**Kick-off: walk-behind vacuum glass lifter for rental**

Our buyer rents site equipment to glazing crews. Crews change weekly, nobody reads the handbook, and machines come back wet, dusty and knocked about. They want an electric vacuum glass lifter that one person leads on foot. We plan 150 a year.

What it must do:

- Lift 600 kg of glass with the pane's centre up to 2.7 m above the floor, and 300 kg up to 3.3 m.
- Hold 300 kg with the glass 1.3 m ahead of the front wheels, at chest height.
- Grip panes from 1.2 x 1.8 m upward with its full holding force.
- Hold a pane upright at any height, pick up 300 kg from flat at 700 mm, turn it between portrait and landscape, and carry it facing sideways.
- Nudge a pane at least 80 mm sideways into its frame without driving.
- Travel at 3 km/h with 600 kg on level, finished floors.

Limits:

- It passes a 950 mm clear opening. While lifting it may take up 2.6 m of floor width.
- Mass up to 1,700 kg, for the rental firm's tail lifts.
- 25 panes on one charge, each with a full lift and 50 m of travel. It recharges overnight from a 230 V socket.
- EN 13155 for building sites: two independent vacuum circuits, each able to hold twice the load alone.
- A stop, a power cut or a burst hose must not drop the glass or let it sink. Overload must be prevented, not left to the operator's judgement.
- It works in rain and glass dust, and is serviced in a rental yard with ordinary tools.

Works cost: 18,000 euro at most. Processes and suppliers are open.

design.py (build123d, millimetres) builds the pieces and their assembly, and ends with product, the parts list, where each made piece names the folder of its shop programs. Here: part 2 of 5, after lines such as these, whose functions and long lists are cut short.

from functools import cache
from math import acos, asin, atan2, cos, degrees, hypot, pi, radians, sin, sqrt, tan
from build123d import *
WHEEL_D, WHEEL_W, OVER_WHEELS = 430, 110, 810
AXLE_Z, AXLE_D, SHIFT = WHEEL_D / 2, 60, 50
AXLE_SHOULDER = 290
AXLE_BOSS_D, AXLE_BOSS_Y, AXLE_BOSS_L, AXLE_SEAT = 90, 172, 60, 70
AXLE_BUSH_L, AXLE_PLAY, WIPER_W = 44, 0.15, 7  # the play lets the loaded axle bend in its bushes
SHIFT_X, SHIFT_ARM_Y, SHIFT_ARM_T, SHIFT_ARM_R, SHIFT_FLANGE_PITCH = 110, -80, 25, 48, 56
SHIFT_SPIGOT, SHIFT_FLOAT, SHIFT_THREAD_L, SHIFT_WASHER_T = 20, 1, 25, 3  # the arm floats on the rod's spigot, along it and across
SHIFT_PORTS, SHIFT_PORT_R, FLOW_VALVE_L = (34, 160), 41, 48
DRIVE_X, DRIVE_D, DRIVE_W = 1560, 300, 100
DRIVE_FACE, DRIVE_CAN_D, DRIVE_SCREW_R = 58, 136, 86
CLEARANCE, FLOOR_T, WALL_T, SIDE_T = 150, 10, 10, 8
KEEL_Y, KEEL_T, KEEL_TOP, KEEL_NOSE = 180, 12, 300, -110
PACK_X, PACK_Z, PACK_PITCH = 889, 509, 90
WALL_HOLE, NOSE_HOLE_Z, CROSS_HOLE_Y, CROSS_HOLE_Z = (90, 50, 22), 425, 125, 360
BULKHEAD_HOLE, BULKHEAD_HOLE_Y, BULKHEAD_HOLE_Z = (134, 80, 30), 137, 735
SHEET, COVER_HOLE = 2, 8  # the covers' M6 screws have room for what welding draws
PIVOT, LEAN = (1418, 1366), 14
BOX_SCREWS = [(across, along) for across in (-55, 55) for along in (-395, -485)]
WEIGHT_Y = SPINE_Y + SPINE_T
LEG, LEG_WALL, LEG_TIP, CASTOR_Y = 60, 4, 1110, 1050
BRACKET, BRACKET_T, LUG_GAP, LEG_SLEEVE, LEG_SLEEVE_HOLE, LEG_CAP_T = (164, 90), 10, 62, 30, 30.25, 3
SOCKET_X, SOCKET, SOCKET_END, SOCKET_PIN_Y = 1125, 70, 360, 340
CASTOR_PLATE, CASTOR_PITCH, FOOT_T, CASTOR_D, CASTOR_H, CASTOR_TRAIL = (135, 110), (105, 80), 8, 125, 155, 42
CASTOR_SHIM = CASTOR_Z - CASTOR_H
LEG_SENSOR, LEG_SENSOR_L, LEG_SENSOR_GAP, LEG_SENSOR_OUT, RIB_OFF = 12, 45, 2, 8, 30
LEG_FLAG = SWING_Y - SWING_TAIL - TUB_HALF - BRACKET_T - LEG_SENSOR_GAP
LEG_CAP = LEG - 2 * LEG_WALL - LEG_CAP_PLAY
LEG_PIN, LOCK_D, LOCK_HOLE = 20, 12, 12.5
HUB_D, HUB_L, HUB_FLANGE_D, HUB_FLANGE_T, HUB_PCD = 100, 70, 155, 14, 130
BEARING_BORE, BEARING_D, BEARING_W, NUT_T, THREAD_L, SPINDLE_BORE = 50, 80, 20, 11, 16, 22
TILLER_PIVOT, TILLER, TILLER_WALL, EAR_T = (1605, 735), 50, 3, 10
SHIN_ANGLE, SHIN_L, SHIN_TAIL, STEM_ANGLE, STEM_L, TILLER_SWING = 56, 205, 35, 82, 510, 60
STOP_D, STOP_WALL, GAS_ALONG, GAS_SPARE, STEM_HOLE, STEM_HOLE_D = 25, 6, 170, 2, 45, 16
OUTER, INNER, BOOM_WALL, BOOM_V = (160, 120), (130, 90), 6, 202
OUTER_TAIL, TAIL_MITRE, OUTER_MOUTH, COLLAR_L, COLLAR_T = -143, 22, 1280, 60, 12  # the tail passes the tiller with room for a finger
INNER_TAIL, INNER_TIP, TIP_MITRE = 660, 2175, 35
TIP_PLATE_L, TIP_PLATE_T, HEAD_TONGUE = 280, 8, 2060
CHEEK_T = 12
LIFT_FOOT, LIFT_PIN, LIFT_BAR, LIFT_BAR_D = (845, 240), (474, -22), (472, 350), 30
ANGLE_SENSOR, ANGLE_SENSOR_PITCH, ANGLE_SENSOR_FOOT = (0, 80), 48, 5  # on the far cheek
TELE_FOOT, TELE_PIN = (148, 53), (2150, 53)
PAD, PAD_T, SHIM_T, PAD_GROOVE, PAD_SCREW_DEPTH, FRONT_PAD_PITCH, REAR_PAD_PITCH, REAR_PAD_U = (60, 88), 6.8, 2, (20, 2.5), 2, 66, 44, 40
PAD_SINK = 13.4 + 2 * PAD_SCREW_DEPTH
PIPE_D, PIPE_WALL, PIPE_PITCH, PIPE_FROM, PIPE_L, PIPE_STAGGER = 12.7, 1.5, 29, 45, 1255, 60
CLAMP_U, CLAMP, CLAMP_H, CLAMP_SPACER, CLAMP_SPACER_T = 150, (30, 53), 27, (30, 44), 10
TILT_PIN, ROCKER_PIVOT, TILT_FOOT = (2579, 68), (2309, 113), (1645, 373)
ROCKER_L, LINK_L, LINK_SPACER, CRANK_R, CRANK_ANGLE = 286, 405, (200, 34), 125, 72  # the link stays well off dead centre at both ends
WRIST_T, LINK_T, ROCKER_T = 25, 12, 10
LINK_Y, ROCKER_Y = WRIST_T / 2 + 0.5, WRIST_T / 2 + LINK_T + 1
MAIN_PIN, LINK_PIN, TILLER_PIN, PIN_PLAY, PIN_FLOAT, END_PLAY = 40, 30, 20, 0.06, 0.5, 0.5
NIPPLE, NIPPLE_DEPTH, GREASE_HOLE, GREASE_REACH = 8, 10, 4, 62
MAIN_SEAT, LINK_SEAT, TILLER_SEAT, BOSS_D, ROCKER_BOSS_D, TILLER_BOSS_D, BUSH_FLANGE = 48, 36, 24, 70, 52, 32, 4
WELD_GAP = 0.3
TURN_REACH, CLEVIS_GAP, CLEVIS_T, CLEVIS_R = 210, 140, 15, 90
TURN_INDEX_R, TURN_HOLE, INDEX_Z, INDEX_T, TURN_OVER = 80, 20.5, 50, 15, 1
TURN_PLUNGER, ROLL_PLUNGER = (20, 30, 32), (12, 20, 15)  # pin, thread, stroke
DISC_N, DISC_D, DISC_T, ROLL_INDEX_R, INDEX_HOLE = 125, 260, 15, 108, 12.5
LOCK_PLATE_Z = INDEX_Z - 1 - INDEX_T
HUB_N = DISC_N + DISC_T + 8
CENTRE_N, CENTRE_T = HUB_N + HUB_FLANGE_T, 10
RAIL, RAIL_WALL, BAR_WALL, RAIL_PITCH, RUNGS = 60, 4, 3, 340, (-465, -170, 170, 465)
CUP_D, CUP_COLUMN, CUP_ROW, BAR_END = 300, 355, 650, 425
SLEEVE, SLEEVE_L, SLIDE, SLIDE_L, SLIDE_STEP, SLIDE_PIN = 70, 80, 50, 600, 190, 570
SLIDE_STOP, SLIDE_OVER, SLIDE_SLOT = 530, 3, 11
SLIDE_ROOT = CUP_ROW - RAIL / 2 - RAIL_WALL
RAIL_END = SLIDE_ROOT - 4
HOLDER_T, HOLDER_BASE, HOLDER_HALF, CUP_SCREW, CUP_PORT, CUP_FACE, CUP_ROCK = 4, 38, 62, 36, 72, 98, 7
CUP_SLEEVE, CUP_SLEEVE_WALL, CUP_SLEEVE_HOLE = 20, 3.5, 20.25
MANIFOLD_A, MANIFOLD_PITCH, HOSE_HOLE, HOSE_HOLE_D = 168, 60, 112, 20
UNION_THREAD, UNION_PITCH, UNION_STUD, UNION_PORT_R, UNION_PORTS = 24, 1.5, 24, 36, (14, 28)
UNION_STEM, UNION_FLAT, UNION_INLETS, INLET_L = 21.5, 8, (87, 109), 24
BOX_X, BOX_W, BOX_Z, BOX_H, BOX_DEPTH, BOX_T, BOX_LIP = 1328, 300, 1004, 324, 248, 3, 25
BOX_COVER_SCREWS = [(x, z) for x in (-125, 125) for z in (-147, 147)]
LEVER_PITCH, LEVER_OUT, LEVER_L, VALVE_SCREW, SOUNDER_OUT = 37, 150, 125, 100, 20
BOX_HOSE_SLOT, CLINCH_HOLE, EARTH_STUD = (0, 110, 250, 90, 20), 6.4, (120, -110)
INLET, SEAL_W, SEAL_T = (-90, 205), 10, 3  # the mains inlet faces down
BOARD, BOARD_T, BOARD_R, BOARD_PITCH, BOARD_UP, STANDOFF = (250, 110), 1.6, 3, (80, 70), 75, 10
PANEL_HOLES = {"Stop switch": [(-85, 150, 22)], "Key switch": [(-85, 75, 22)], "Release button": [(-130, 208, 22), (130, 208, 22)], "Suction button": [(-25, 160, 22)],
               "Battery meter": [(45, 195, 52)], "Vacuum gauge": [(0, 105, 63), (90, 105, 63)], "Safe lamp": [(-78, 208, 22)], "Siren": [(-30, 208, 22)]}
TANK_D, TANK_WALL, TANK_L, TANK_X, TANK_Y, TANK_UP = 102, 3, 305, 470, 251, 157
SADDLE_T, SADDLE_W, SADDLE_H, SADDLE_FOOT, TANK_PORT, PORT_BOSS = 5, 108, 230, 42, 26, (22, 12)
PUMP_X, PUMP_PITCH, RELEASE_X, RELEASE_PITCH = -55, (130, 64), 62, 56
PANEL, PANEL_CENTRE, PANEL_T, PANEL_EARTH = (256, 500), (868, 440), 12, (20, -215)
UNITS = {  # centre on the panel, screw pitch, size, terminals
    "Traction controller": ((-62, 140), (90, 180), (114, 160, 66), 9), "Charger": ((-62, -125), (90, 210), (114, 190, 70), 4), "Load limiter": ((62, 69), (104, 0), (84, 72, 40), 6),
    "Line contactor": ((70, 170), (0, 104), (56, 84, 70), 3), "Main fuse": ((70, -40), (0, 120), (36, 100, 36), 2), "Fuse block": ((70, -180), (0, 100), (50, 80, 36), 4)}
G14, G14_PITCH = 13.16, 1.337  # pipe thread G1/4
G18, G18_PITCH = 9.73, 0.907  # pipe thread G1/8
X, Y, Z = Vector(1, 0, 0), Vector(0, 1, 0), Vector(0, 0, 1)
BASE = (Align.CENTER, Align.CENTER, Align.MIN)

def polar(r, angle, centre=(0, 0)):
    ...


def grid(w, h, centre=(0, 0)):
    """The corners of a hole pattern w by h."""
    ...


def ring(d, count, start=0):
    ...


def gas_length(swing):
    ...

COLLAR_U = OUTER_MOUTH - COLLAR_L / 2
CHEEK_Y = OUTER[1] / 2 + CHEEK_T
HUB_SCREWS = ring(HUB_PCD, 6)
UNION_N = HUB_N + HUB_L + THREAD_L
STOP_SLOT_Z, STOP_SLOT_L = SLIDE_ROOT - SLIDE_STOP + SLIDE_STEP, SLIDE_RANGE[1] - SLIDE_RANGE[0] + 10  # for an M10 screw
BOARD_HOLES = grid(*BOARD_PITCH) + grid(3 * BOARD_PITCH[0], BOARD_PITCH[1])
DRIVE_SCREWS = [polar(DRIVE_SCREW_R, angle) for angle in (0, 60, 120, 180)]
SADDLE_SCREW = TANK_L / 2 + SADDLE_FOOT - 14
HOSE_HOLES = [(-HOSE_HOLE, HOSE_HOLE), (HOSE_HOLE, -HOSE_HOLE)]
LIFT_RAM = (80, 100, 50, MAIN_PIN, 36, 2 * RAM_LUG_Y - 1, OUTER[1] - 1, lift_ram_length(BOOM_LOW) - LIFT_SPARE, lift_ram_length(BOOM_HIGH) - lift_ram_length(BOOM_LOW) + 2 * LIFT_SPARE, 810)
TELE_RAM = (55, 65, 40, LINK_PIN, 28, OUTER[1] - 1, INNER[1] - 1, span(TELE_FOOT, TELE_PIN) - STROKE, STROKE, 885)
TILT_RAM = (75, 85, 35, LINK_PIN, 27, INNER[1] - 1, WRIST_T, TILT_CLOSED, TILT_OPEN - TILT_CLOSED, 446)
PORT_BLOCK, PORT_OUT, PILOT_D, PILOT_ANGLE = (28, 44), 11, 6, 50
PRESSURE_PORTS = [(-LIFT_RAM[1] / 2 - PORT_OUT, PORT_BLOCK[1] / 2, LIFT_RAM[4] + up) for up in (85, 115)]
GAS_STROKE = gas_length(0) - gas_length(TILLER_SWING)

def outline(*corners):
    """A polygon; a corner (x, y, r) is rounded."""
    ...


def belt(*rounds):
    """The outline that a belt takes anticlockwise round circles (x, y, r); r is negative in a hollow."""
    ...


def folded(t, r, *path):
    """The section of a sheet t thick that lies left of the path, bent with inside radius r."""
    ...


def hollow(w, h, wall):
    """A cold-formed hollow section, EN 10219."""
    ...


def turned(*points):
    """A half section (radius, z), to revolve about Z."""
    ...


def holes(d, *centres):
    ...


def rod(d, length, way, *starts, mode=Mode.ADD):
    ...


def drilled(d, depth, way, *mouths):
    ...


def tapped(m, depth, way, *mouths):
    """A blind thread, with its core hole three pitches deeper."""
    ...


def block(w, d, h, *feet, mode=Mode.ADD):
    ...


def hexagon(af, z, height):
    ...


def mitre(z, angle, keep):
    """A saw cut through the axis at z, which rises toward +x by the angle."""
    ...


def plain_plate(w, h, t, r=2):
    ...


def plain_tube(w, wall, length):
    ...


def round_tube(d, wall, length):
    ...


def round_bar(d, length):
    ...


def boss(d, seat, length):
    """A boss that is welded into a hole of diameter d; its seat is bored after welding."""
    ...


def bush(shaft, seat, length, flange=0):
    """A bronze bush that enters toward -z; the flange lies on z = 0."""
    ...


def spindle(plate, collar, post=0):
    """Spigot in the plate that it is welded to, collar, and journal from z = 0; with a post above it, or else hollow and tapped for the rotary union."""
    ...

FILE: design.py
@cache
def make_leg_cap():
    """Welded into the tube: flush in a swing leg's tip, and sunk in a plug leg's root, where it faces the sensor."""
    return plain_plate(LEG_CAP, LEG_CAP, LEG_CAP_T, LEG_WALL)


@cache
def make_leg_flag():
    """Upright across the swing leg's tail, it stands before the sensor when the leg is spread"""
    with BuildPart() as part:
        Box(LEG_FLAG, LEG_FLAG, LEG - 2)
    return part.part


@cache
def make_leg_socket():
    with BuildPart() as part:
        extrude(hollow(SOCKET, SOCKET, LEG_WALL), SOCKET_END - WEIGHT_Y)
        drilled(LOCK_HOLE, SOCKET, Y, (0, -SOCKET / 2, SOCKET_PIN_Y - WEIGHT_Y))
    return part.part


@cache
def make_plug_leg():
    """Pushed home, its root butts on the spine cheek round the sensor, and the lock holes line up"""
    with BuildPart() as part:
        extrude(hollow(LEG, LEG, LEG_WALL), LEG_TIP - WEIGHT_Y)
        drilled(LOCK_HOLE, LEG, Y, (0, -LEG / 2, SOCKET_PIN_Y - WEIGHT_Y))
    return part.part


def castor_seat(hole, t):
    with BuildPart() as part:
        with BuildSketch():
            RectangleRounded(*CASTOR_PLATE, 16)
            holes(hole, *grid(*CASTOR_PITCH))
        extrude(amount=t)
    return part.part


@cache
def make_castor_foot():
    return castor_seat(8, FOOT_T)


@cache
def make_castor_shim():
    """It sets the castor's height: the fitter picks its gauge so that the wheel just touches a level floor"""
    return castor_seat(9, CASTOR_SHIM)


# ---------------------------------------------------------------- boom: tubes lie along z with x upward, plates are drawn in u and v


@cache
def make_outer_boom():
    h, w = OUTER
    with BuildPart() as part:
        extrude(Plane.XY.offset(OUTER_TAIL - h) * hollow(h, w, BOOM_WALL), OUTER_MOUTH - OUTER_TAIL + h)
        split(**mitre(OUTER_TAIL, TAIL_MITRE, Keep.TOP))
        drilled(11, h, X, *[(-h / 2, y, COLLAR_U) for y, _ in grid(FRONT_PAD_PITCH, 0)])
        drilled(11, w, Y, *[(x, -w / 2, COLLAR_U) for x, _ in grid(FRONT_PAD_PITCH, 0)])
    return part.part


@cache
def make_boom_cap():
    return plain_plate(OUTER[0] + 6, OUTER[1] - 6, 4, 10)


@cache
def make_pivot_cheek():
    with BuildPart() as part:
        with BuildSketch():
            add(belt((0, 0, 105), (140, -15, 30), (165, 105, 20), (165, 222, 20), (-108, 222, 20), (-136, 185, 20), (-112, -15, 20)))
            holes(MAIN_PIN, (0, 0))
            holes(LINK_PIN, TELE_FOOT)
            holes(8, (CLAMP_U, BOOM_V))
        extrude(amount=CHEEK_T)
        tapped(5, 7, -Z, *[(u, v, CHEEK_T) for u, v in grid(ANGLE_SENSOR_PITCH, 0, ANGLE_SENSOR)])
    return part.part


@cache
def make_lift_lug():
    with BuildPart() as part:
        with BuildSketch():
            add(belt((*LIFT_PIN, 48), (598, 115, 20), (590, 255, 20), (*LIFT_BAR, 46), (418, 280, 20), (418, 165, 20)))
            holes(MAIN_PIN, LIFT_PIN)
            holes(LIFT_BAR_D + WELD_GAP, LIFT_BAR)
        extrude(amount=CHEEK_T)
    return part.part


@cache
def make_lifting_bar():
    return round_bar(LIFT_BAR_D, 2 * CHEEK_Y)


@cache
def make_collar_side():
    with BuildPart() as part:
        with BuildSketch():
            RectangleRounded(COLLAR_L, OUTER[0] + 2 * COLLAR_T + 6, 6)
            holes(8, (0, 0))
            holes(10, *grid(0, FRONT_PAD_PITCH))
        extrude(amount=CHEEK_T)
    return part.part


@cache
def make_collar_bar():
    with BuildPart() as part:
        with BuildSketch():
            Rectangle(COLLAR_L, OUTER[1])
            holes(10, *grid(0, FRONT_PAD_PITCH))
        extrude(amount=COLLAR_T)
    return part.part


@cache
def make_front_pad():
    """It lies between the two tubes; the tips of two screws in the collar keep it there."""
    with BuildPart() as part:
        with BuildSketch():
            RectangleRounded(*PAD, 5)
            holes(10.2, *grid(0, FRONT_PAD_PITCH))
        extrude(amount=PAD_T)
    return part.part


@cache
def make_rear_pad():
    """It slides in the outer tube's bore; its groove passes over that tube's weld bead."""
    with BuildPart() as part:
        with BuildSketch():
            RectangleRounded(*PAD, 5)
        extrude(amount=PAD_T)
        block(PAD[0], *PAD_GROOVE, (0, 0, PAD_T - PAD_GROOVE[1]), mode=Mode.SUBTRACT)
        with Locations(*[(x, y, PAD_T) for x, y in grid(0, REAR_PAD_PITCH)]):
            CounterSinkHole(3.3, PAD_SINK / 2, counter_sink_angle=90)
    return part.part


@cache
def make_pad_shim():
    """One under each pad; the fitter picks its gauge to suit the two tubes, for 0.4 of play"""
    with BuildPart() as part:
        with BuildSketch():
            RectangleRounded(*PAD, 5)
            holes(11, *grid(0, FRONT_PAD_PITCH))
            holes(7, *grid(0, REAR_PAD_PITCH))
        extrude(amount=SHIM_T)
    return part.part


@cache
def make_boom_pipe():
    return round_tube(PIPE_D, PIPE_WALL, PIPE_L)


@cache
def make_clamp_spacer():
    with BuildPart() as part:
        with BuildSketch():
            RectangleRounded(*CLAMP_SPACER, 3)
            holes(10, (0, 0))
        extrude(amount=CLAMP_SPACER_T)
    return part.part


@cache
def make_inner_boom():
    h, w = INNER
    with BuildPart() as part:
        extrude(Plane.XY.offset(INNER_TAIL) * hollow(h, w, BOOM_WALL), INNER_TIP - INNER_TAIL + h)
        split(**mitre(INNER_TIP, -TIP_MITRE, Keep.BOTTOM))
        drilled(6, h, X, *[(-h / 2, y, INNER_TAIL + REAR_PAD_U) for y, _ in grid(REAR_PAD_PITCH, 0)])
        drilled(6, w, Y, *[(x, -w / 2, INNER_TAIL + REAR_PAD_U) for x, _ in grid(REAR_PAD_PITCH, 0)])
    return part.part


@cache
def make_tip_plate():
    """It shuts the inner boom's mitre and runs on down between the head plates, so that the torque of a side-turned pane can't distort the tube"""
    return plain_plate(TIP_PLATE_L, INNER[1], TIP_PLATE_T)


@cache
def make_head_plate():
    """The long ear holds the tilt ram; the eye below takes a shackle; the tongue lengthens the welds along the tube."""
    with BuildPart() as part:
        with BuildSketch():
            add(belt((*TILT_PIN, 48), (2355, 205, 50), (2130, 335, 56), (TILT_FOOT[0] - 46, TILT_FOOT[1], 38), (HEAD_TONGUE - 18, 290, -18), (HEAD_TONGUE + 15, 150, 15), (2083, 100, -20), (2113, -40, 10), (2187, -40, 10), (2212, 3, -15)))
            holes(MAIN_PIN, TILT_PIN)
            holes(LINK_PIN, ROCKER_PIVOT, TILT_FOOT, TELE_PIN)
            holes(24, (TELE_PIN[0] + 5, -12))
        extrude(amount=CHEEK_T)
    return part.part


# ---------------------------------------------------------------- tilt linkage and wrist


@cache
def make_rocker_plate():
    with BuildPart() as part:
        with BuildSketch():
            add(belt((0, 0, 40), (ROCKER_L, 0, 31)))
            holes(ROCKER_BOSS_D, (0, 0))
            holes(LINK_PIN, (ROCKER_L, 0))
        extrude(amount=ROCKER_T)
    return part.part


@cache
def make_rocker_boss():
    return boss(ROCKER_BOSS_D, LINK_SEAT, INNER[1] - 2 * (BUSH_FLANGE + END_PLAY))


@cache
def make_rocker_bush():
    return bush(LINK_PIN, LINK_SEAT, 30, BUSH_FLANGE)


@cache
def make_link_plate():
    """Bowed to pass round the wrist's boss, and deepest where the bow bends it most."""
    with BuildPart() as part:
        with BuildSketch():
            add(belt((0, 0, 34), (270, -195, -200), (LINK_L, 0, 33), (240, -115, 200)))
            holes(LINK_SEAT, (0, 0))
            holes(LINK_PIN, (LINK_L, 0))
        extrude(amount=LINK_T)
    return part.part


@cache
def make_link_spacer():
    return round_bar(36, 2 * LINK_Y)


@cache
def make_link_bush():
    return bush(LINK_PIN, LINK_SEAT, LINK_T)


@cache
def make_wrist_plate():
    crank, front = polar(CRANK_R, CRANK_ANGLE), TURN_REACH - BOSS_D / 2
    with BuildPart() as part:
        with BuildSketch():
            add(belt((0, 0, 56), (front, -50, 0), (front, 50, 0), (120, 80, -30), (*crank, 38)))
            holes(BOSS_D, (0, 0))
            holes(LINK_SEAT, crank)
        extrude(amount=WRIST_T)
    return part.part


@cache
def make_wrist_rib():
    with BuildPart() as part:
        with BuildSketch():
            add(outline((BOSS_D / 2, WRIST_T / 2), (TURN_REACH, WRIST_T / 2), (TURN_REACH, 30), (BOSS_D / 2, 38)))
            holes(BOSS_D, (TURN_REACH, 0))
        extrude(amount=LINK_T)
    return part.part


@cache
def make_tilt_boss():
    return boss(BOSS_D, MAIN_SEAT, INNER[1] - 2 * (BUSH_FLANGE + END_PLAY))


@cache
def make_turn_boss():
    return boss(BOSS_D, MAIN_SEAT, CLEVIS_GAP - 2 * (BUSH_FLANGE + END_PLAY))


@cache
def make_index_plate():
    """The pane faces forward when the plunger stands on +x."""
    r = TURN_INDEX_R + 25
    with BuildPart() as part:
        with BuildSketch():
            Circle(r)
            with Locations((r - BOSS_D / 2 - 15, 0)):
                Rectangle(2 * r, 2 * r + 2, mode=Mode.INTERSECT)
            holes(BOSS_D, (0, 0))
            holes(TURN_HOLE, *[polar(TURN_INDEX_R, angle) for angle in range(-90, 91, 30)])
        extrude(amount=INDEX_T)
    return part.part


@cache
def make_lock_plate():
    """Under the index plate, it puts the plunger in double shear: 25 kN and 40 MPa with 600 kg on a level turn pin. Its horns stop the turn on the wrist plate"""
    horn, reach = 12, CLEVIS_R - 12
    x, y = polar(reach, degrees(asin((WRIST_T / 2 + horn) / reach)) + TURN_OVER)
    with BuildPart() as part:
        with BuildSketch():
            add(belt((CLEVIS_R, DISC_N, 0), (-CLEVIS_R, DISC_N, 0), (-x, y, horn), (0, 0, -BOSS_D / 2 - 8), (x, y, horn)))
            holes(TURN_HOLE, (0, TURN_INDEX_R))
        extrude(amount=INDEX_T)
    return part.part


def clevis_plate(plunger):
    """The side-turn pin is at the origin; +y points to the pane."""
    with BuildPart() as part:
        with BuildSketch():
            add(belt((0, 0, CLEVIS_R), (CLEVIS_R, DISC_N, 0), (-CLEVIS_R, DISC_N, 0)))
            holes(MAIN_PIN, (0, 0))
            if plunger:
                holes(TURN_PLUNGER[1], (0, TURN_INDEX_R))
        extrude(amount=CLEVIS_T)
    return part.part


@cache
def make_upper_clevis():
    return clevis_plate(True)


@cache
def make_lower_clevis():
    return clevis_plate(False)


@cache
def make_clevis_disc():
    with BuildPart() as part:
        with BuildSketch():
            Circle(DISC_D / 2)
            holes(BEARING_BORE + WELD_GAP, (0, 0))
            holes(ROLL_PLUNGER[1], (0, -ROLL_INDEX_R))
        extrude(amount=DISC_T)
    return part.part


@cache
def make_frame_spindle():
    return spindle(DISC_T, HUB_N - DISC_N - DISC_T)


# ---------------------------------------------------------------- suction frame: tubes lie along z with y toward the pane


@cache
def make_centre_plate():
    with BuildPart() as part:
        with BuildSketch():
            RectangleRounded(RAIL_PITCH + RAIL - 10, RAIL_PITCH + RAIL - 10, 10)
            holes(HUB_D + 0.5, (0, 0))
            holes(11, *HUB_SCREWS)
            holes(INDEX_HOLE, *ring(2 * ROLL_INDEX_R, 8))
            holes(HOSE_HOLE_D, *HOSE_HOLES)
            holes(5, *grid(MANIFOLD_PITCH, 2 * MANIFOLD_A))
        extrude(amount=CENTRE_T)
    return part.part


@cache
def make_rail():
    with BuildPart() as part:
        extrude(hollow(RAIL, RAIL, RAIL_WALL), RAIL_END, both=True)
        drilled(LOCK_HOLE, RAIL, Y, *[(0, -RAIL / 2, side * SLIDE_PIN) for side in (-1, 1)])
        drilled(10, RAIL_WALL, X, *[(-RAIL / 2, 0, side * SLIDE_STOP) for side in (-1, 1)])
    return part.part


@cache
def make_rung():
    return plain_tube(RAIL, RAIL_WALL, RAIL_PITCH - RAIL)


def cup_seat(z):
    """The holder's pivot through a bar, and the holes in which its two springs stand."""
    drilled(CUP_SLEEVE_HOLE, RAIL, X, (-RAIL / 2, 0, z))
    drilled(24, BAR_WALL, -Y, *[(0, RAIL / 2, z + side * CUP_SCREW) for side in (-1, 1)])


@cache
def make_cup_arm():
    root = (RAIL_PITCH + RAIL) / 2
    with BuildPart() as part:
        extrude(Plane.XY.offset(root) * hollow(RAIL, RAIL, BAR_WALL), BAR_END - root)
        cup_seat(CUP_COLUMN)
    return part.part


@cache
def make_crossbar():
    with BuildPart() as part:
        extrude(hollow(RAIL, RAIL, BAR_WALL), BAR_END, both=True)
        cup_seat(CUP_COLUMN)
        cup_seat(-CUP_COLUMN)
    return part.part


@cache
def make_bar_sleeve():
    return plain_tube(SLEEVE, RAIL_WALL, SLEEVE_L)


@cache
def make_bar_slide():
    """A screw in the rail runs in the slot, and stops the bar just past its first and last hole."""
    first = SLIDE_ROOT - SLIDE_PIN
    with BuildPart() as part:
        extrude(hollow(SLIDE, SLIDE, RAIL_WALL), SLIDE_L)
        drilled(LOCK_HOLE, SLIDE, Y, *[(0, -SLIDE / 2, first + k * SLIDE_STEP) for k in range(3)])
        with BuildSketch(Plane.YZ):
            with Locations((0, STOP_SLOT_Z)):
                SlotOverall(STOP_SLOT_L, SLIDE_SLOT, 90)
        extrude(amount=SLIDE, mode=Mode.SUBTRACT)
    return part.part


@cache
def make_cup_holder():
    """A channel that rocks on a bolt along Y, through the origin."""
    out, base = RAIL / 2 + END_PLAY + HOLDER_T, HOLDER_BASE + HOLDER_T
    with BuildPart() as part:
        extrude(Plane.YZ * folded(HOLDER_T, HOLDER_T, (out, -20), (out, base), (-out, base), (-out, -20)), HOLDER_HALF, both=True)
        extrude(Plane.XZ * belt((0, 0, 17), (HOLDER_HALF, 18, 0), (HOLDER_HALF, base, 0), (-HOLDER_HALF, base, 0), (-HOLDER_HALF, 18, 0)), out, both=True, mode=Mode.INTERSECT)
        drilled(12.3, 2 * out, Y, (0, -out, 0))
        drilled(9, base, Z, *grid(2 * CUP_SCREW, 0))
    return part.part


@cache
def make_cup_sleeve():
    """The bolt clamps it between the holder's legs; it turns in the bar."""
    return round_tube(CUP_SLEEVE, CUP_SLEEVE_WALL, RAIL + 2 * END_PLAY)


CUP_SPRING = dict(wire=3.2, outer=21, active_coils=10, free_length=72, fitted_length=HOLDER_BASE + RAIL / 2 - BAR_WALL, ends="closed")


@cache
def make_cup_spring():
    with BuildPart() as part:
        with BuildSketch():
            Circle(CUP_SPRING["outer"] / 2)
            holes(CUP_SPRING["outer"] - 2 * CUP_SPRING["wire"], (0, 0))
        extrude(amount=CUP_SPRING["fitted_length"])
    return part.part


# ---------------------------------------------------------------- boxes and equipment


def box_carrier(side, windows):
    """Back, top, bottom and two lips of a control box. The back's outer face is y = 0; side is the way it stands out from the mast."""
    h, deep = BOX_H / 2, BOX_DEPTH
    path = [(deep, h - BOX_LIP), (deep, h), (0, h), (0, -h), (deep, -h), (deep, BOX_LIP - h)]
    mast = [polar(along, 90 - LEAN, polar(across, -LEAN, (PIVOT[0] - BOX_X, PIVOT[1] - BOX_Z))) for across, along in BOX_SCREWS]
    with BuildPart() as part:
        extrude(Plane.YZ * folded(BOX_T, BOX_T, *[(side * y, z) for y, z in path[::side]]), BOX_W / 2 - SHEET, both=True)
        drilled(9, BOX_T, side * Y, *[(x, 0, z) for x, z in mast])
        drilled(CLINCH_HOLE, BOX_T, -side * Y, *[(x, side * deep, z) for x, z in BOX_COVER_SCREWS])
        with BuildSketch(Plane.XY.offset(-h)):
            with Locations((BOX_HOSE_SLOT[0], side * BOX_HOSE_SLOT[1])):
                RectangleRounded(*BOX_HOSE_SLOT[2:])
        extrude(amount=BOX_T, mode=Mode.SUBTRACT)
        extrude(Plane.XY.offset(h) * windows, -BOX_T, mode=Mode.SUBTRACT)
        if side > 0:
            drilled(4.2, BOX_T, Y, *[(x, 0, BOARD_UP + z) for x, z in BOARD_HOLES])
            drilled(5, BOX_T, Y, (EARTH_STUD[0], 0, EARTH_STUD[1]))
            drilled(22.5, BOX_T, Z, (*INLET, -h))
    return part.part


@cache
def make_valve_box():
    with BuildSketch() as windows:
        with Locations(*[((k - 1.5) * LEVER_PITCH, -LEVER_OUT) for k in range(4)]):
            SlotOverall(56, 28, 90)
        with Locations(*grid(2 * VALVE_SCREW, 0, (0, -LEVER_OUT))):
            Circle(4.5)
    return box_carrier(-1, windows.sketch)


@cache
def make_switch_box():
    with BuildSketch() as windows:
        for x, y, d in sum(PANEL_HOLES.values(), []):
            with Locations((x, y)):
                Circle(d / 2 + 0.25)
    return box_carrier(1, windows.sketch)


@cache
def make_box_cover():
    """Wraps the front, outer side and rear of a box; a sounder hangs on the rear."""
    w, deep = BOX_W / 2 + SHEET, BOX_DEPTH + SHEET
    with BuildPart() as part:
        extrude(folded(SHEET, SHEET, (w, 2), (w, deep), (-w, deep), (-w, 2)), BOX_H / 2, both=True)
        drilled(5.5, SHEET, Y, *[(x, BOX_DEPTH, z) for x, z in BOX_COVER_SCREWS])
        drilled(8.5, SHEET, X, (BOX_W / 2, SOUNDER_OUT, 0))
    return part.part


@cache
def make_relay_board():
    with BuildPart() as part:
        with BuildSketch():
            RectangleRounded(*BOARD, BOARD_R)
            holes(3.2, *BOARD_HOLES)
        extrude(amount=BOARD_T)
    return part.part


@cache
def make_drive_panel():
    with BuildPart() as part:
        with BuildSketch():
            RectangleRounded(*PANEL, 10)
            holes(10, *grid(PACK_PITCH, 0, (PACK_X - PANEL_CENTRE[0], PACK_Z - PANEL_CENTRE[1])))
            for centre, pitch, *_ in UNITS.values():
                holes(5, *grid(*pitch, centre))
            holes(5, PANEL_EARTH)
        extrude(amount=PANEL_T)
    return part.part


@cache
def make_tank_tube():
    return round_tube(TANK_D, TANK_WALL, TANK_L)


@cache
def make_port_boss():
    """A G1/4 socket on the tank's end."""
    return round_tube(PORT_BOSS[0], (PORT_BOSS[0] - G14) / 2, PORT_BOSS[1])


@cache
def make_tank_saddle():
    """Its two legs close the vacuum tank; its deck carries pump and release valve."""
    leg, toe, t = TANK_L / 2 + SADDLE_T, TANK_L / 2 + SADDLE_FOOT, SADDLE_T
    with BuildPart() as part:
        extrude(Plane.XZ * folded(t, t, (toe, t), (leg, t), (leg, SADDLE_H), (-leg, SADDLE_H), (-leg, t), (-toe, t)), SADDLE_W / 2, both=True)
        drilled(9, t, Z, *grid(2 * SADDLE_SCREW, 0))
        drilled(5, t, -Z, *[(x, y, SADDLE_H) for x, y in grid(*PUMP_PITCH, (PUMP_X, 0)) + grid(0, RELEASE_PITCH, (RELEASE_X, 0))])
        drilled(12, t, -X, *[(leg, y, TANK_UP) for y in (-TANK_PORT, TANK_PORT)])
        drilled(12, t, X, (-leg, TANK_PORT, TANK_UP))
    return part.part


# ---------------------------------------------------------------- standard parts

ACROSS_FLATS = {5: 8, 8: 13, 10: 16, 12: 18, 16: 24}
WASHER_T = 2  # ISO 7089, M10


@cache
def fastener(name):
    """An ISO screw, nut or washer by its name in the parts list."""
    kind, size = name.split()
    m, length = (int(v) for v in (size[1:] + "x0").split("x")[:2])
    with BuildPart() as part:
        if kind == "ISO4035":
            add(hexagon(ACROSS_FLATS[m], 0, m / 2))
            drilled(m, m, Z, (0, 0, 0))
        elif kind == "ISO7040":
            height = {5: 4.7, 8: 6.8, 12: 10.8, 16: 14.8}[m]
            add(hexagon(ACROSS_FLATS[m], 0, height))
            rod(0.9 * ACROSS_FLATS[m], 0.3 * m, Z, (0, 0, height))
            drilled(m, 2 * m, Z, (0, 0, 0))
        elif kind == "ISO7089":
            d, hole, t = {10: (20, 10.5, WASHER_T), 16: (30, 17, SHIFT_WASHER_T)}[m]
            rod(d, t, Z, (0, 0, 0))
            drilled(hole, t, Z, (0, 0, 0))
        else:
            rod(m, length, -Z, (0, 0, 0))
        if kind == "ISO4017":
            add(hexagon(ACROSS_FLATS[m], 0, {8: 5.3, 10: 6.4, 12: 7.5}[m]))
        elif kind == "ISO4762":
            rod({3: 5.5, 5: 8.5, 6: 10, 8: 13, 10: 16, 12: 18}[m], m, Z, (0, 0, 0))
            add(hexagon(0.8 * m, 0.45 * m, m), mode=Mode.SUBTRACT)
        elif kind == "ISO7380":
            head = {5: 9.5, 6: 10.5, 10: 17.5}[m] / 2
            revolve(turned((0, 0), (head, 0), (head, 0.08 * m), (0.9 * head, 0.22 * m), (0.38 * m, 0.55 * m), (0, 0.55 * m)), Axis.Z)
            add(hexagon(0.6 * m, 0.2 * m, m), mode=Mode.SUBTRACT)
        elif kind == "ISO10642":
            revolve(turned((0, 0), (1.12 * m, 0), (m / 2, -0.62 * m), (0, -0.62 * m)), Axis.Z)
            add(hexagon(0.62 * m, -0.4 * m, m), mode=Mode.SUBTRACT)
    return part.part


def collar(bore, d, start, end):
    with BuildPart() as part:
        revolve(turned((bore / 2, start), (d / 2, start), (d / 2, end), (bore / 2, end)), Axis.Z)
    return part.part


@cache
def make_bearing_cone():
    """Inner ring and rollers of a 32010; its back face is z = 0."""
    with BuildPart() as part:
        revolve(turned((BEARING_BORE / 2, 0), (32, 0), (32, 2), (37.7, 4.5), (33.7, BEARING_W), (BEARING_BORE / 2, BEARING_W)), Axis.Z)
    return part.part


@cache
def make_bearing_cup():
    with BuildPart() as part:
        revolve(turned((37.75, 4.5), (BEARING_D / 2, 4.5), (BEARING_D / 2, BEARING_W), (33.75, BEARING_W)), Axis.Z)
    return part.part


@cache
def make_locknut():
    """KMK 10, with a locking insert; it sets the bearings' play."""
    with BuildPart() as part:
        revolve(turned((BEARING_BORE / 2, 0), (30.5, 0), (35, 2.5), (35, NUT_T), (BEARING_BORE / 2, NUT_T)), Axis.Z)
        with PolarLocations(35, 4):
            Box(5, 6, NUT_T, align=BASE, mode=Mode.SUBTRACT)
    return part.part


@cache
def make_shoulder_screw():
    """ISO 7379, 10 x 10, M8; the shoulder bears on z = 0."""
    with BuildPart() as part:
        revolve(turned((0, -10), (4, -10), (4, 0), (4.97, 0), (4.97, 10), (8, 10), (8, 17), (0, 17)), Axis.Z)
        add(hexagon(5, 13, 5), mode=Mode.SUBTRACT)
    return part.part


@cache
def make_standoff():
    return collar(3, 4.2, 0, STANDOFF)


@cache
def make_clinch_nut():
    with BuildPart() as part:
        revolve(turned((2.5, -0.9), (CLINCH_HOLE / 2, -0.9), (CLINCH_HOLE / 2, 0), (4.35, 0), (4.35, 2), (2.5, 2)), Axis.Z)
    return part.part


@cache
def make_earth_stud():
    return round_bar(5, 12)


def lock_pin(d, grip):
    """A ball lock pin; its handle lies on z = 0. Its two balls, which stand out behind the grip, are left off"""
    r, length = d / 2, grip + 11
    with BuildPart() as part:
        revolve(turned((0, -length), (r - 1, -length), (r, 2 - length), (r, 0), (r + 3, 0), (r + 3, 12), (r + 7, 16), (r + 7, 22), (4, 24), (4, 28), (0, 28)), Axis.Z)
    return part.part


@cache
def make_leg_pin():
    return lock_pin(LEG_PIN - PIN_PLAY, 90)


@cache
def make_leg_lock_pin():
    return lock_pin(LOCK_D, 90)


@cache
def make_bar_lock_pin():
    return lock_pin(LOCK_D, 70)


def plunger_body(d, m, stroke, reach):
    """An index plunger's threaded body; its hexagon bears on z = 0."""
    with BuildPart() as part:
        rod(m, reach, -Z, (0, 0, 0))
        add(hexagon(1.2 * m, 0, stroke + 17))
        drilled(d + 0.06, reach + stroke + 17, Z, (0, 0, -reach))
        drilled(d + 4, stroke + 5, Z, (0, 0, 4))
    return part.part


def plunger_pin(d, m, stroke, reach):
    r, knob = d / 2, stroke + 18
    with BuildPart() as part:
        revolve(turned((0, -reach), (r - 1, -reach), (r, 1 - reach), (r, 4), (r + 1.9, 4), (r + 1.9, 9), (r, 9), (r, knob), (m / 2, knob), (m / 2, knob + 9), (r + 10, knob + 14), (r + 10, knob + 21), (m / 2, knob + 25), (0, knob + 25)), Axis.Z)
    return part.part


@cache
def make_turn_plunger():
    return plunger_body(*TURN_PLUNGER, CLEVIS_GAP / 2 + CLEVIS_T - INDEX_Z - INDEX_T - 1)


@cache
def make_turn_plunger_pin():
    return plunger_pin(*TURN_PLUNGER, CLEVIS_GAP / 2 + CLEVIS_T - LOCK_PLATE_Z)


@cache
def make_roll_plunger():
    return plunger_body(*ROLL_PLUNGER, CENTRE_N - DISC_N - 3)


@cache
def make_roll_plunger_pin():
    return plunger_pin(*ROLL_PLUNGER, CENTRE_N + CENTRE_T - DISC_N)


@cache
def make_grease_nipple():
    """A funnel nipple, DIN 3405; its hexagon bears on z = 0."""
    with BuildPart() as part:
        rod(NIPPLE, 6.5, -Z, (0, 0, 0))
        add(hexagon(9, 0, 3))
        revolve(turned((0, 0.5), (3, 3), (0, 3)), Axis.Z, mode=Mode.SUBTRACT)
    return part.part


@cache
def make_axle_wiper():
    """Its lip looks toward +z."""
    r, out = AXLE_D / 2, AXLE_SEAT / 2
    with BuildPart() as part:
        revolve(turned((r + 1, -WIPER_W), (out, -WIPER_W), (out, 0), (r + 2.5, 0), (r + 0.8, 3), (r, 3), (r + 1, 0)), Axis.Z)
    return part.part


@cache
def make_box_seal():
    """A foam strip along the top and back edge of the cover's end wall; the box presses a third into it."""
    h, deep = BOX_H / 2, BOX_DEPTH - SHEET
    with BuildPart() as part:
        extrude(Plane.YZ * outline((2, -h), (2 + SEAL_W, -h), (2 + SEAL_W, h - SEAL_W), (deep, h - SEAL_W), (deep, h), (2, h)), SEAL_T / 2, both=True)
    return part.part


@cache
def make_bar_plug():
    """Its ribs, which stand 1 over the tube's bore and fold back, are left off"""
    bore = RAIL - 2 * BAR_WALL
    with BuildPart() as part:
        with BuildSketch():
            RectangleRounded(RAIL, RAIL, 2 * BAR_WALL)
        extrude(amount=4)
        with BuildSketch():
            RectangleRounded(bore, bore, BAR_WALL)
            RectangleRounded(bore - 5, bore - 5, 1, mode=Mode.SUBTRACT)
        extrude(amount=-14)
    return part.part


def grommet(w, h, r, t):
    """A rubber liner for a window in a plate t thick; its flange lies on z = 0, its bead behind the plate."""
    with BuildPart() as part:
        for z, high, over in ((0, 2, 4), (-t, t, 0), (-t - 1.5, 1.5, 0.8)):
            with BuildSketch(Plane.XY.offset(z)):
                RectangleRounded(w + 2 * over, h + 2 * over, r + over)
                RectangleRounded(w - 4, h - 4, r - 2, mode=Mode.SUBTRACT)
            extrude(amount=high)
    return part.part


@cache
def make_bulkhead_grommet():
    return grommet(*BULKHEAD_HOLE, WALL_T)


@cache
def make_wall_grommet():
    return grommet(*WALL_HOLE, WALL_T)


@cache
def make_box_grommet():
    return grommet(*BOX_HOSE_SLOT[2:], BOX_T)


def round_grommet(d, t):
    r = d / 2
    with BuildPart() as part:
        revolve(turned((r - 2, 2), (r - 2, -t - 1.5), (r + 0.8, -t - 1.5), (r + 0.8, -t), (r, -t), (r, 0), (r + 4, 0), (r + 4, 2)), Axis.Z)
    return part.part

@cache
def make_hose_grommet():
    return round_grommet(HOSE_HOLE_D, CENTRE_T)


@cache
def make_stem_grommet():
    return round_grommet(STEM_HOLE_D, TILLER_WALL)


@cache
def make_pipe_clamp():
    """A twin clamp, DIN 3015-3 size 2, for two 1/2 in pipes along X. Its halves, which the screw draws together, are one piece"""
    with BuildPart() as part:
        Box(*CLAMP, CLAMP_H, align=BASE)
        drilled(PIPE_D, CLAMP[0], X, *[(-CLAMP[0] / 2, y, CLAMP_H / 2) for y, _ in grid(PIPE_PITCH, 0)])
        drilled(9, CLAMP_H, Z, (0, 0, 0))
    return part.part


@cache
def make_pipe_union():
    """A cutting-ring union for 1/2 in pipe, with a 7/8 in nut; the pipe ends at z = 0."""
    with BuildPart() as part:
        add(hexagon(22.2, -16, 16))
        rod(17, 12, Z, (0, 0, 0))
        add(hexagon(19, 12, 14))
        drilled(PIPE_D, 16, -Z, (0, 0, 0))
        drilled(9, 26, Z, (0, 0, 0))
    return part.part


# ---------------------------------------------------------------- bought units: rams

def ram_barrel(bore, d, rod_d, pin_d, eye, foot_w, eye_w, closed, stroke, length, ports, pilots):
    """The foot's pin lies along Y through the origin; ports: the side (+-x) of the two blocks that are welded on its oil ports.

    A holding valve sits in its port's block, with no hose between it and the piston. Oil from the other block opens it, through a steel pilot line; pilots: the side (+-y) of each line.
    """
    start = eye + 0.15 * bore
    end = start + 0.45 * bore + stroke
    out, low, high = ports * (d / 2 + PORT_OUT), eye + 130, length - 56
    x, y = polar(d / 2 + 8, PILOT_ANGLE)
    with BuildPart() as part:
        revolve(turned((0, eye - 2), (d / 2 - 2, eye - 2), (d / 2, eye + 2), (d / 2, length - 2), (d / 2 - 2, length), (rod_d / 2 + 0.03, length), (rod_d / 2 + 0.03, end), (bore / 2, end), (bore / 2, start), (0, start)), Axis.Z)
        rod(2 * eye, foot_w, Y, (0, -foot_w / 2, 0))
        block(eye, min(foot_w, 0.7 * d), eye, (0, 0, 0))
        drilled(pin_d, foot_w, Y, (0, -foot_w / 2, 0))
        block(*PORT_BLOCK, 60, (out, 0, low - 60))
        block(*PORT_BLOCK, 44, (out, 0, high))
        for side in pilots:
            with BuildLine() as line:
                FilletPolyline((out, 15 * side, low), (out, 15 * side, low + 20), (ports * x, y * side, low + 60), (ports * x, y * side, high - 60), (out, 15 * side, high - 20), (out, 15 * side, high), radius=3 * PILOT_D)
            with BuildSketch(Plane((out, 15 * side, low))):
                Circle(PILOT_D / 2)
            sweep(path=line.wire())
    return part.part


def ram_rod(bore, d, rod_d, pin_d, eye, foot_w, eye_w, closed, stroke, length):
    """The rod eye's pin lies along Y through the origin; the piston is at the lower end."""
    end = eye + 0.15 * bore - closed
    neck = min(rod_d, eye_w - 0.5) / 2
    with BuildPart() as part:
        revolve(turned((0, end), (bore / 2 - 0.03, end), (bore / 2 - 0.03, end + 0.45 * bore), (rod_d / 2, end + 0.45 * bore), (rod_d / 2, -eye - 12), (neck - 0.5, -eye - 7), (neck - 0.5, 0), (0, 0)), Axis.Z)
        rod(2 * eye, eye_w, Y, (0, -eye_w / 2, 0))
        drilled(pin_d, eye_w, Y, (0, -eye_w / 2, 0))
    return part.part


@cache
def make_lift_ram_barrel():
    """Its foot block has a G1/4 port for the pressure on each side of the piston."""
    with BuildPart() as part:
        add(ram_barrel(*LIFT_RAM, ports=-1, pilots=[1]))
        drilled(G14, 12, -Y, *PRESSURE_PORTS)
    return part.part


@cache
def make_lift_ram_rod():
    return ram_rod(*LIFT_RAM)


@cache
def make_telescope_ram_barrel():
    """The load pushes a raised boom in and draws a lowered one out, so both blocks have a holding valve"""
    return ram_barrel(*TELE_RAM, ports=1, pilots=[-1, 1])


@cache
def make_telescope_ram_rod():
    return ram_rod(*TELE_RAM)


@cache
def make_tilt_ram_barrel():
    """The load passes over centre, so both blocks have a holding valve; an upright pane hangs on the one at the gland."""
    return ram_barrel(*TILT_RAM, ports=1, pilots=[-1, 1])


@cache
def make_tilt_ram_rod():
    return ram_rod(*TILT_RAM)


@cache
def make_gas_spring_barrel():
    """Its eye lies along Y through the origin."""
    with BuildPart() as part:
        start, end = 45 - GAS_SPARE, 55 + GAS_STROKE + GAS_SPARE
        revolve(turned((0, 0), (4, 0), (4, 24), (9.5, 26), (9.5, end + 14), (4.03, end + 14), (4.03, end), (8, end), (8, start), (0, start)), Axis.Z)
        rod(18, 9.5, Y, (0, -4.75, 0))
        drilled(10, 10, Y, (0, -5, 0))
    return part.part


@cache
def make_gas_spring_rod():
    with BuildPart() as part:
        end = 45 - gas_length(TILLER_SWING)
        revolve(turned((0, end), (7.97, end), (7.97, end + 10), (4, end + 10), (4, 0), (0, 0)), Axis.Z)
        rod(18, 9.5, Y, (0, -4.75, 0))
        drilled(10, 10, Y, (0, -5, 0))
    return part.part


@cache
def make_shift_ram_barrel():
    """40 bore, with a rear flange on z = 0."""
    with BuildPart() as part:
        revolve(turned((0, 0), (25, 0), (25, 185), (12.53, 185), (12.53, 45 + 2 * SHIFT), (20, 45 + 2 * SHIFT), (20, 20), (0, 20)), Axis.Z)
        block(76, 76, 16, (0, 0, 0))
        rod(20, 18, -Y, *[(0, SHIFT_PORT_R, z) for z in SHIFT_PORTS])
        drilled(G14, 12, -Y, *[(0, SHIFT_PORT_R, z) for z in SHIFT_PORTS])
        drilled(8, 16, Z, *grid(SHIFT_FLANGE_PITCH, SHIFT_FLANGE_PITCH))
    return part.part


SHIFT_SHOULDER = KEEL_Y - SHIFT_ARM_Y - SHIFT_ARM_T / 2
SHIFT_STUD = SHIFT_SHOULDER + SHIFT_ARM_T + SHIFT_FLOAT


@cache
def make_shift_ram_rod():
    """The nut draws its washer against the spigot's end, not against the arm, so that the arm can't bend the rod."""
    with BuildPart() as part:
        r, end = SHIFT_SPIGOT / 2, SHIFT_STUD + SHIFT_THREAD_L
        revolve(turned((0, 20 + SHIFT), (19.97, 20 + SHIFT), (19.97, 45 + SHIFT), (12.5, 45 + SHIFT), (12.5, SHIFT_SHOULDER),
                       (r, SHIFT_SHOULDER), (r, SHIFT_STUD), (8, SHIFT_STUD), (8, end), (0, end)), Axis.Z)
    return part.part


# ---------------------------------------------------------------- bought units: wheels

RIM_D, RIM_DISC, RIM_LIP = 234, 10, 8


@cache
def make_front_tyre():
    """Its axis is Z; z = 0 is the hub's flange."""
    outer = OVER_WHEELS / 2 - AXLE_SHOULDER - HUB_FLANGE_T
    inner, r = outer - WHEEL_W, WHEEL_D / 2
    with BuildPart() as part:
        bead = RIM_D / 2 + RIM_LIP
        section = outline((RIM_D / 2, inner + 10), (bead, inner + 10), (r - 55, inner, 60), (r, inner + 4, 20), (r, outer - 4, 20), (r - 55, outer, 60), (bead, outer - 10), (RIM_D / 2, outer - 10))
        revolve(Plane.XZ * section, Axis.Z)
        for z, start in ((inner + 14, 0), (outer - 14, 6)):
            with Locations((0, 0, z)), PolarLocations(r, 30, start):
                Box(18, 9, 44, mode=Mode.SUBTRACT)
    return part.part


@cache
def make_front_rim():
    """A split rim, whose eight bolts stand round the well of the hub."""
    outer = OVER_WHEELS / 2 - AXLE_SHOULDER - HUB_FLANGE_T - 10
    r, inner, face = RIM_D / 2, outer + 20 - WHEEL_W, 48
    with BuildPart() as part:
        revolve(turned((HUB_D / 2 + 0.25, 0), (82, 0), (82, face - 8), (r - 6, face - 8), (r - 6, inner - 3), (r + RIM_LIP, inner - 3), (r + RIM_LIP, inner), (r, inner),
                       (r, outer), (r + RIM_LIP, outer), (r + RIM_LIP, outer + 3), (r - 7, outer + 3), (r - 12, face), (77, face), (77, RIM_DISC), (HUB_D / 2 + 0.25, RIM_DISC)), Axis.Z)
        drilled(11, RIM_DISC, Z, *HUB_SCREWS)
        with PolarLocations(92, 8):
            add(hexagon(17, face, 9))
    return part.part


@cache
def make_drive_gearbox():
    """The fixed drum that the wheel turns on, with a flange for each fork cheek; the motor is toward +z."""
    w = DRIVE_W / 2 + 0.3
    with BuildPart() as part:
        revolve(turned((0, -95), (55, -95), (DRIVE_CAN_D / 2, -85), (DRIVE_CAN_D / 2, -DRIVE_FACE), (110, -DRIVE_FACE), (110, -w), (97.95, -w), (97.95, w), (110, w), (110, DRIVE_FACE), (0, DRIVE_FACE)), Axis.Z)
        for side in (-1, 1):
            drilled(10, 22, -side * Z, *[(x, y, side * DRIVE_FACE) for x, y in DRIVE_SCREWS])
    return part.part


@cache
def make_drive_wheel():
    with BuildPart() as part:
        w = DRIVE_W / 2
        revolve(Plane.XZ * outline((98, -w), (DRIVE_D / 2, -w, 12), (DRIVE_D / 2, w, 12), (98, w)), Axis.Z)
    return part.part


@cache
def make_drive_motor():
    with BuildPart() as part:
        r = DRIVE_CAN_D / 2
        revolve(turned((0, DRIVE_FACE), (r, DRIVE_FACE), (r, 182), (r - 8, 190), (0, 190)), Axis.Z)
        block(44, 24, 56, (0, r + 8, 115))
    return part.part


@cache
def make_drive_brake():
    with BuildPart() as part:
        revolve(turned((0, 190), (45, 190), (45, 238), (39, 245), (0, 245)), Axis.Z)
    return part.part


@cache
def make_castor_plate():
    """Its top is z = 0; the kingpin carries the fork."""
    with BuildPart() as part:
        with BuildSketch():
            RectangleRounded(*CASTOR_PLATE, 16)
            holes(9, *grid(*CASTOR_PITCH))
        extrude(amount=-4)
        revolve(turned((0, -4), (40, -4), (40, -11), (10, -11), (10, -17.2), (20, -17.2), (20, -22), (0, -22)), Axis.Z)
    return part.part


CASTOR_AXLE = (CASTOR_TRAIL, CASTOR_D / 2 - CASTOR_H)


@cache
def make_castor_fork():
    """The wheel trails toward +y, under the brake's pedal, which is drawn released and as part of the fork"""
    with BuildPart() as part:
        rod(84, 6, -Z, (0, 0, -11.1))
        for x in (-28, 24):
            extrude(Plane.YZ.offset(x) * belt((*CASTOR_AXLE, 16), (30, -17, 0), (-30, -17, 0)), 4, dir=X)
        rod(15, 66, X, (-33, *CASTOR_AXLE))
        extrude(Plane.YZ * folded(3, 6, (34, -17), (82, -17), (112, -46), (128, -46)), 16, both=True)
        drilled(20.1, 8, -Z, (0, 0, -10))
    return part.part


@cache
def make_castor_wheel():
    with BuildPart() as part:
        half = [(7.55, 23.8), (14, 23.8), (16, 10), (42, 10), (45, 21), (CASTOR_D / 2, 21, 9)]
        revolve(Plane.XZ * outline(*[(r, -z, *fillet_r) for r, z, *fillet_r in half], *half[::-1]), Axis.Z)
    return part.part


# ---------------------------------------------------------------- bought units: tiller head, cups and controls


@cache
def make_tiller_head():
    """Its spigot enters the stem below z = 0; +x is toward the operator."""
    with BuildPart() as part:
        extrude(Plane.XZ * belt((-8, 18, 18), (20, 18, 18), (62, 110, 38), (20, 140, 52), (-45, 120, 30)), 55, both=True)
        fillet(part.edges().group_by(Axis.Y)[0] + part.edges().group_by(Axis.Y)[-1], 12)
        rod(24, 40, Z, (-28, 0, 150))  # the horn's button
        for side in (-1, 1):
            rod(16, 3, side * Y, (20, side * 55, 100))  # the screw that joins its shells
        with BuildSketch():
            RectangleRounded(TILLER - 2 * TILLER_WALL - 0.4, TILLER - 2 * TILLER_WALL - 0.4, 4)
            holes(16, (12, 0))
        extrude(amount=-45)
        drilled(8.5, TILLER, Y, (0, -TILLER / 2, -25))
    return part.part


@cache
def make_tiller_grip():
    """One loop handle, from the head's side at z = 0."""
    with BuildPart() as part:
        with BuildLine() as path:
            FilletPolyline((0, 55, 0), (0, 55, 40), (84, 55, 130), (84, -55, 130), (0, -55, 40), (0, -55, 0), radius=45)
        with BuildSketch(Plane((0, 55, 0))):
            Circle(12)
        sweep(path=path.wire())
    return part.part


@cache
def make_throttle():
    """A butterfly on the head's side at z = 0."""
    with BuildPart() as part:
        extrude(belt((0, 0, 24), (0, 42, 13)), 32, dir=Z)
        fillet(part.edges().group_by(Axis.Z)[-1], 6)
    return part.part


@cache
def make_belly_button():
    with BuildPart() as part:
        with BuildSketch(Plane.XZ):
            with Locations((32, 212)):
                RectangleRounded(74, 92, 32)
            holes(104, (20, 140))
            add(belt((62, 110, 38), (20, 140, 52)), mode=Mode.SUBTRACT)
        extrude(amount=40, both=True)
    return part.part


CUP_BACK = HOLDER_BASE + HOLDER_T


@cache
def make_cup_plate():
    """In the holder's frame, with its G1/4 port toward +y."""
    with BuildPart() as part:
        revolve(turned((0, CUP_BACK), (52, CUP_BACK), (56, CUP_BACK + 10), (120, CUP_BACK + 10), (120, 72), (58, 72), (55, 76), (0, 76)), Axis.Z)
        drilled(8, 18, Z, *[(x, y, CUP_BACK) for x, y in grid(2 * CUP_SCREW, 0)])
        drilled(G14, 20, Z, (0, CUP_PORT, CUP_BACK + 10))
        drilled(10, 3, -Z, *[(x, y, 72) for x, y in ring(184, 8, 22.5)])
    return part.part


@cache
def make_cup_seal():
    back, r = CUP_BACK + 10, CUP_D / 2
    with BuildPart() as part:
        revolve(Plane.XZ * outline((110, back - 4), (127, back - 4, 4), (132, 68), (r, CUP_FACE - 5), (r, CUP_FACE), (r - 8, CUP_FACE), (121, 79), (112, 79), (112, 72), (120, 72), (120, back), (110, back)), Axis.Z)
    return part.part


def fitting(af, length, barb=14):
    """A G1/4 stud with a hexagon that bears on z = 0, and a hose tail."""
    with BuildPart() as part:
        rod(G14, 9, -Z, (0, 0, 0))
        add(hexagon(af, 0, length))
        rod(9, barb, Z, (0, 0, length))
        drilled(6, length + barb + 9, Z, (0, 0, -9))
    return part.part


@cache
def make_cup_valve():
    with BuildPart() as part:
        add(fitting(19, 34))
        rod(9, 8, X, (8, 0, 17))
        block(5, 10, 28, (18, 0, 10))
    return part.part


@cache
def make_check_valve():
    return fitting(19, 26, 10)


@cache
def make_hose_tail():
    return fitting(17, 8)


@cache
def make_flow_valve():
    """It meters the oil that goes into the ram, and lets it out freely; its setting screw is toward +x."""
    with BuildPart() as part:
        add(fitting(22, FLOW_VALVE_L))
        rod(12, 14, X, (9, 0, FLOW_VALVE_L / 2))
    return part.part


@cache
def make_pressure_sensor():
    with BuildPart() as part:
        rod(G14, 9, -Z, (0, 0, 0))
        add(hexagon(22, 0, 8))
        rod(20, 32, Z, (0, 0, 8))
        rod(12, 12, Z, (0, 0, 40))
    return part.part


@cache
def make_angle_sensor():
    """Its plug looks toward -y."""
    with BuildPart() as part:
        block(ANGLE_SENSOR_PITCH + 12, 36, ANGLE_SENSOR_FOOT, (0, 0, 0))
        block(36, 36, 20, (0, 0, 0))
        rod(12, 14, -Y, (0, -18, 12))
        drilled(5.5, ANGLE_SENSOR_FOOT, Z, *grid(ANGLE_SENSOR_PITCH, 0))
    return part.part


@cache
def make_leg_sensor():
    """Threaded from end to end; its face is z = 0."""
    with BuildPart() as part:
        rod(LEG_SENSOR, LEG_SENSOR_L, -Z, (0, 0, 0))
    return part.part


@cache
def make_vacuum_switch():
    with BuildPart() as part:
        rod(G14, 9, -Z, (0, 0, 0))
        add(hexagon(22, 0, 10))
        rod(27, 30, Z, (0, 0, 10))
    return part.part


@cache
def make_vacuum_manifold():
    """One inlet at the end, three push-in outlets on the side."""
    with BuildPart() as part:
        Box(MANIFOLD_PITCH + 16, 22, 20, align=BASE)
        rod(13, 10, -Y, *[(x, -11, 10) for x in (-18, 0, 18)])
        rod(13, 10, -X, (-MANIFOLD_PITCH / 2 - 8, 0, 10))
        drilled(5.5, 20, Z, *grid(MANIFOLD_PITCH, 0))
    return part.part


@cache
def make_union_shaft():
    """The fixed part of the rotary union; its hexagon bears on z = 0. Its stem passes through the spindle, and has a G1/8 inlet for each circuit toward -x."""
    end, r = UNION_INLETS[0] - 12 - UNION_N, UNION_STEM / 2
    with BuildPart() as part:
        revolve(turned((0, end), (r - 1, end), (r, end + 1), (r, -UNION_STUD), (UNION_THREAD / 2, -UNION_STUD), (UNION_THREAD / 2, 0), (10, 0), (10, 37), (15, 37), (15, 40), (0, 40)), Axis.Z)
        add(hexagon(30, 0, 5))
        block(r, 2 * r, DISC_N - 4 - UNION_N - end, (-UNION_FLAT - r / 2, 0, end), mode=Mode.SUBTRACT)
        drilled(G18, 7, X, *[(-UNION_FLAT, 0, n - UNION_N) for n in UNION_INLETS])
    return part.part


@cache
def make_union_inlet():
    """A push-in fitting; its hexagon bears on z = 0."""
    with BuildPart() as part:
        rod(G18, 5.5, -Z, (0, 0, 0))
        add(hexagon(17, 0, 9))
        rod(16, INLET_L, Z, (0, 0, 0))
        drilled(6, INLET_L + 5.5, Z, (0, 0, -5.5))
        drilled(10, 18, -Z, (0, 0, INLET_L))
    return part.part


@cache
def make_union_housing():
    """One push-in outlet for each circuit, toward +x and -x; its two hoses take it round with the frame."""
    with BuildPart() as part:
        rod(48, 31.8, Z, (0, 0, 5.1))
        for way, z in zip((X, -X), UNION_PORTS):
            rod(14, UNION_PORT_R, way, (0, 0, z))
        drilled(20.06, 40, Z, (0, 0, 0))
    return part.part


@cache
def make_vacuum_pump():
    """A diaphragm pump on a foot with four rubber mounts."""
    with BuildPart() as part:
        block(PUMP_PITCH[0] + 16, PUMP_PITCH[1] + 20, 12, (0, 0, 0))
        block(90, 36, 12, (0, 0, 12))
        rod(52, 100, X, (-70, 0, 46))
        block(44, 48, 84, (32, 0, 12))
        rod(64, 16, Z, (32, 0, 96))
        rod(9, 14, Z, (32, -14, 112), (32, 14, 112))
        drilled(5.5, 12, Z, *grid(*PUMP_PITCH))
    return part.part


@cache
def make_release_valve():
    """A 3/2 solenoid valve that vents the cups only while it is powered; G1/4 outlet toward +x."""
    with BuildPart() as part:
        block(30, RELEASE_PITCH + 14, 6, (0, 0, 0))
        block(58, 34, 50, (-9, 0, 6))
        block(30, 30, 40, (0, 0, 56))
        rod(9, 14, Z, (-28, 0, 56))
        drilled(5.5, 6, Z, *grid(0, RELEASE_PITCH))
        drilled(G14, 12, -X, (20, 0, 34))
    return part.part
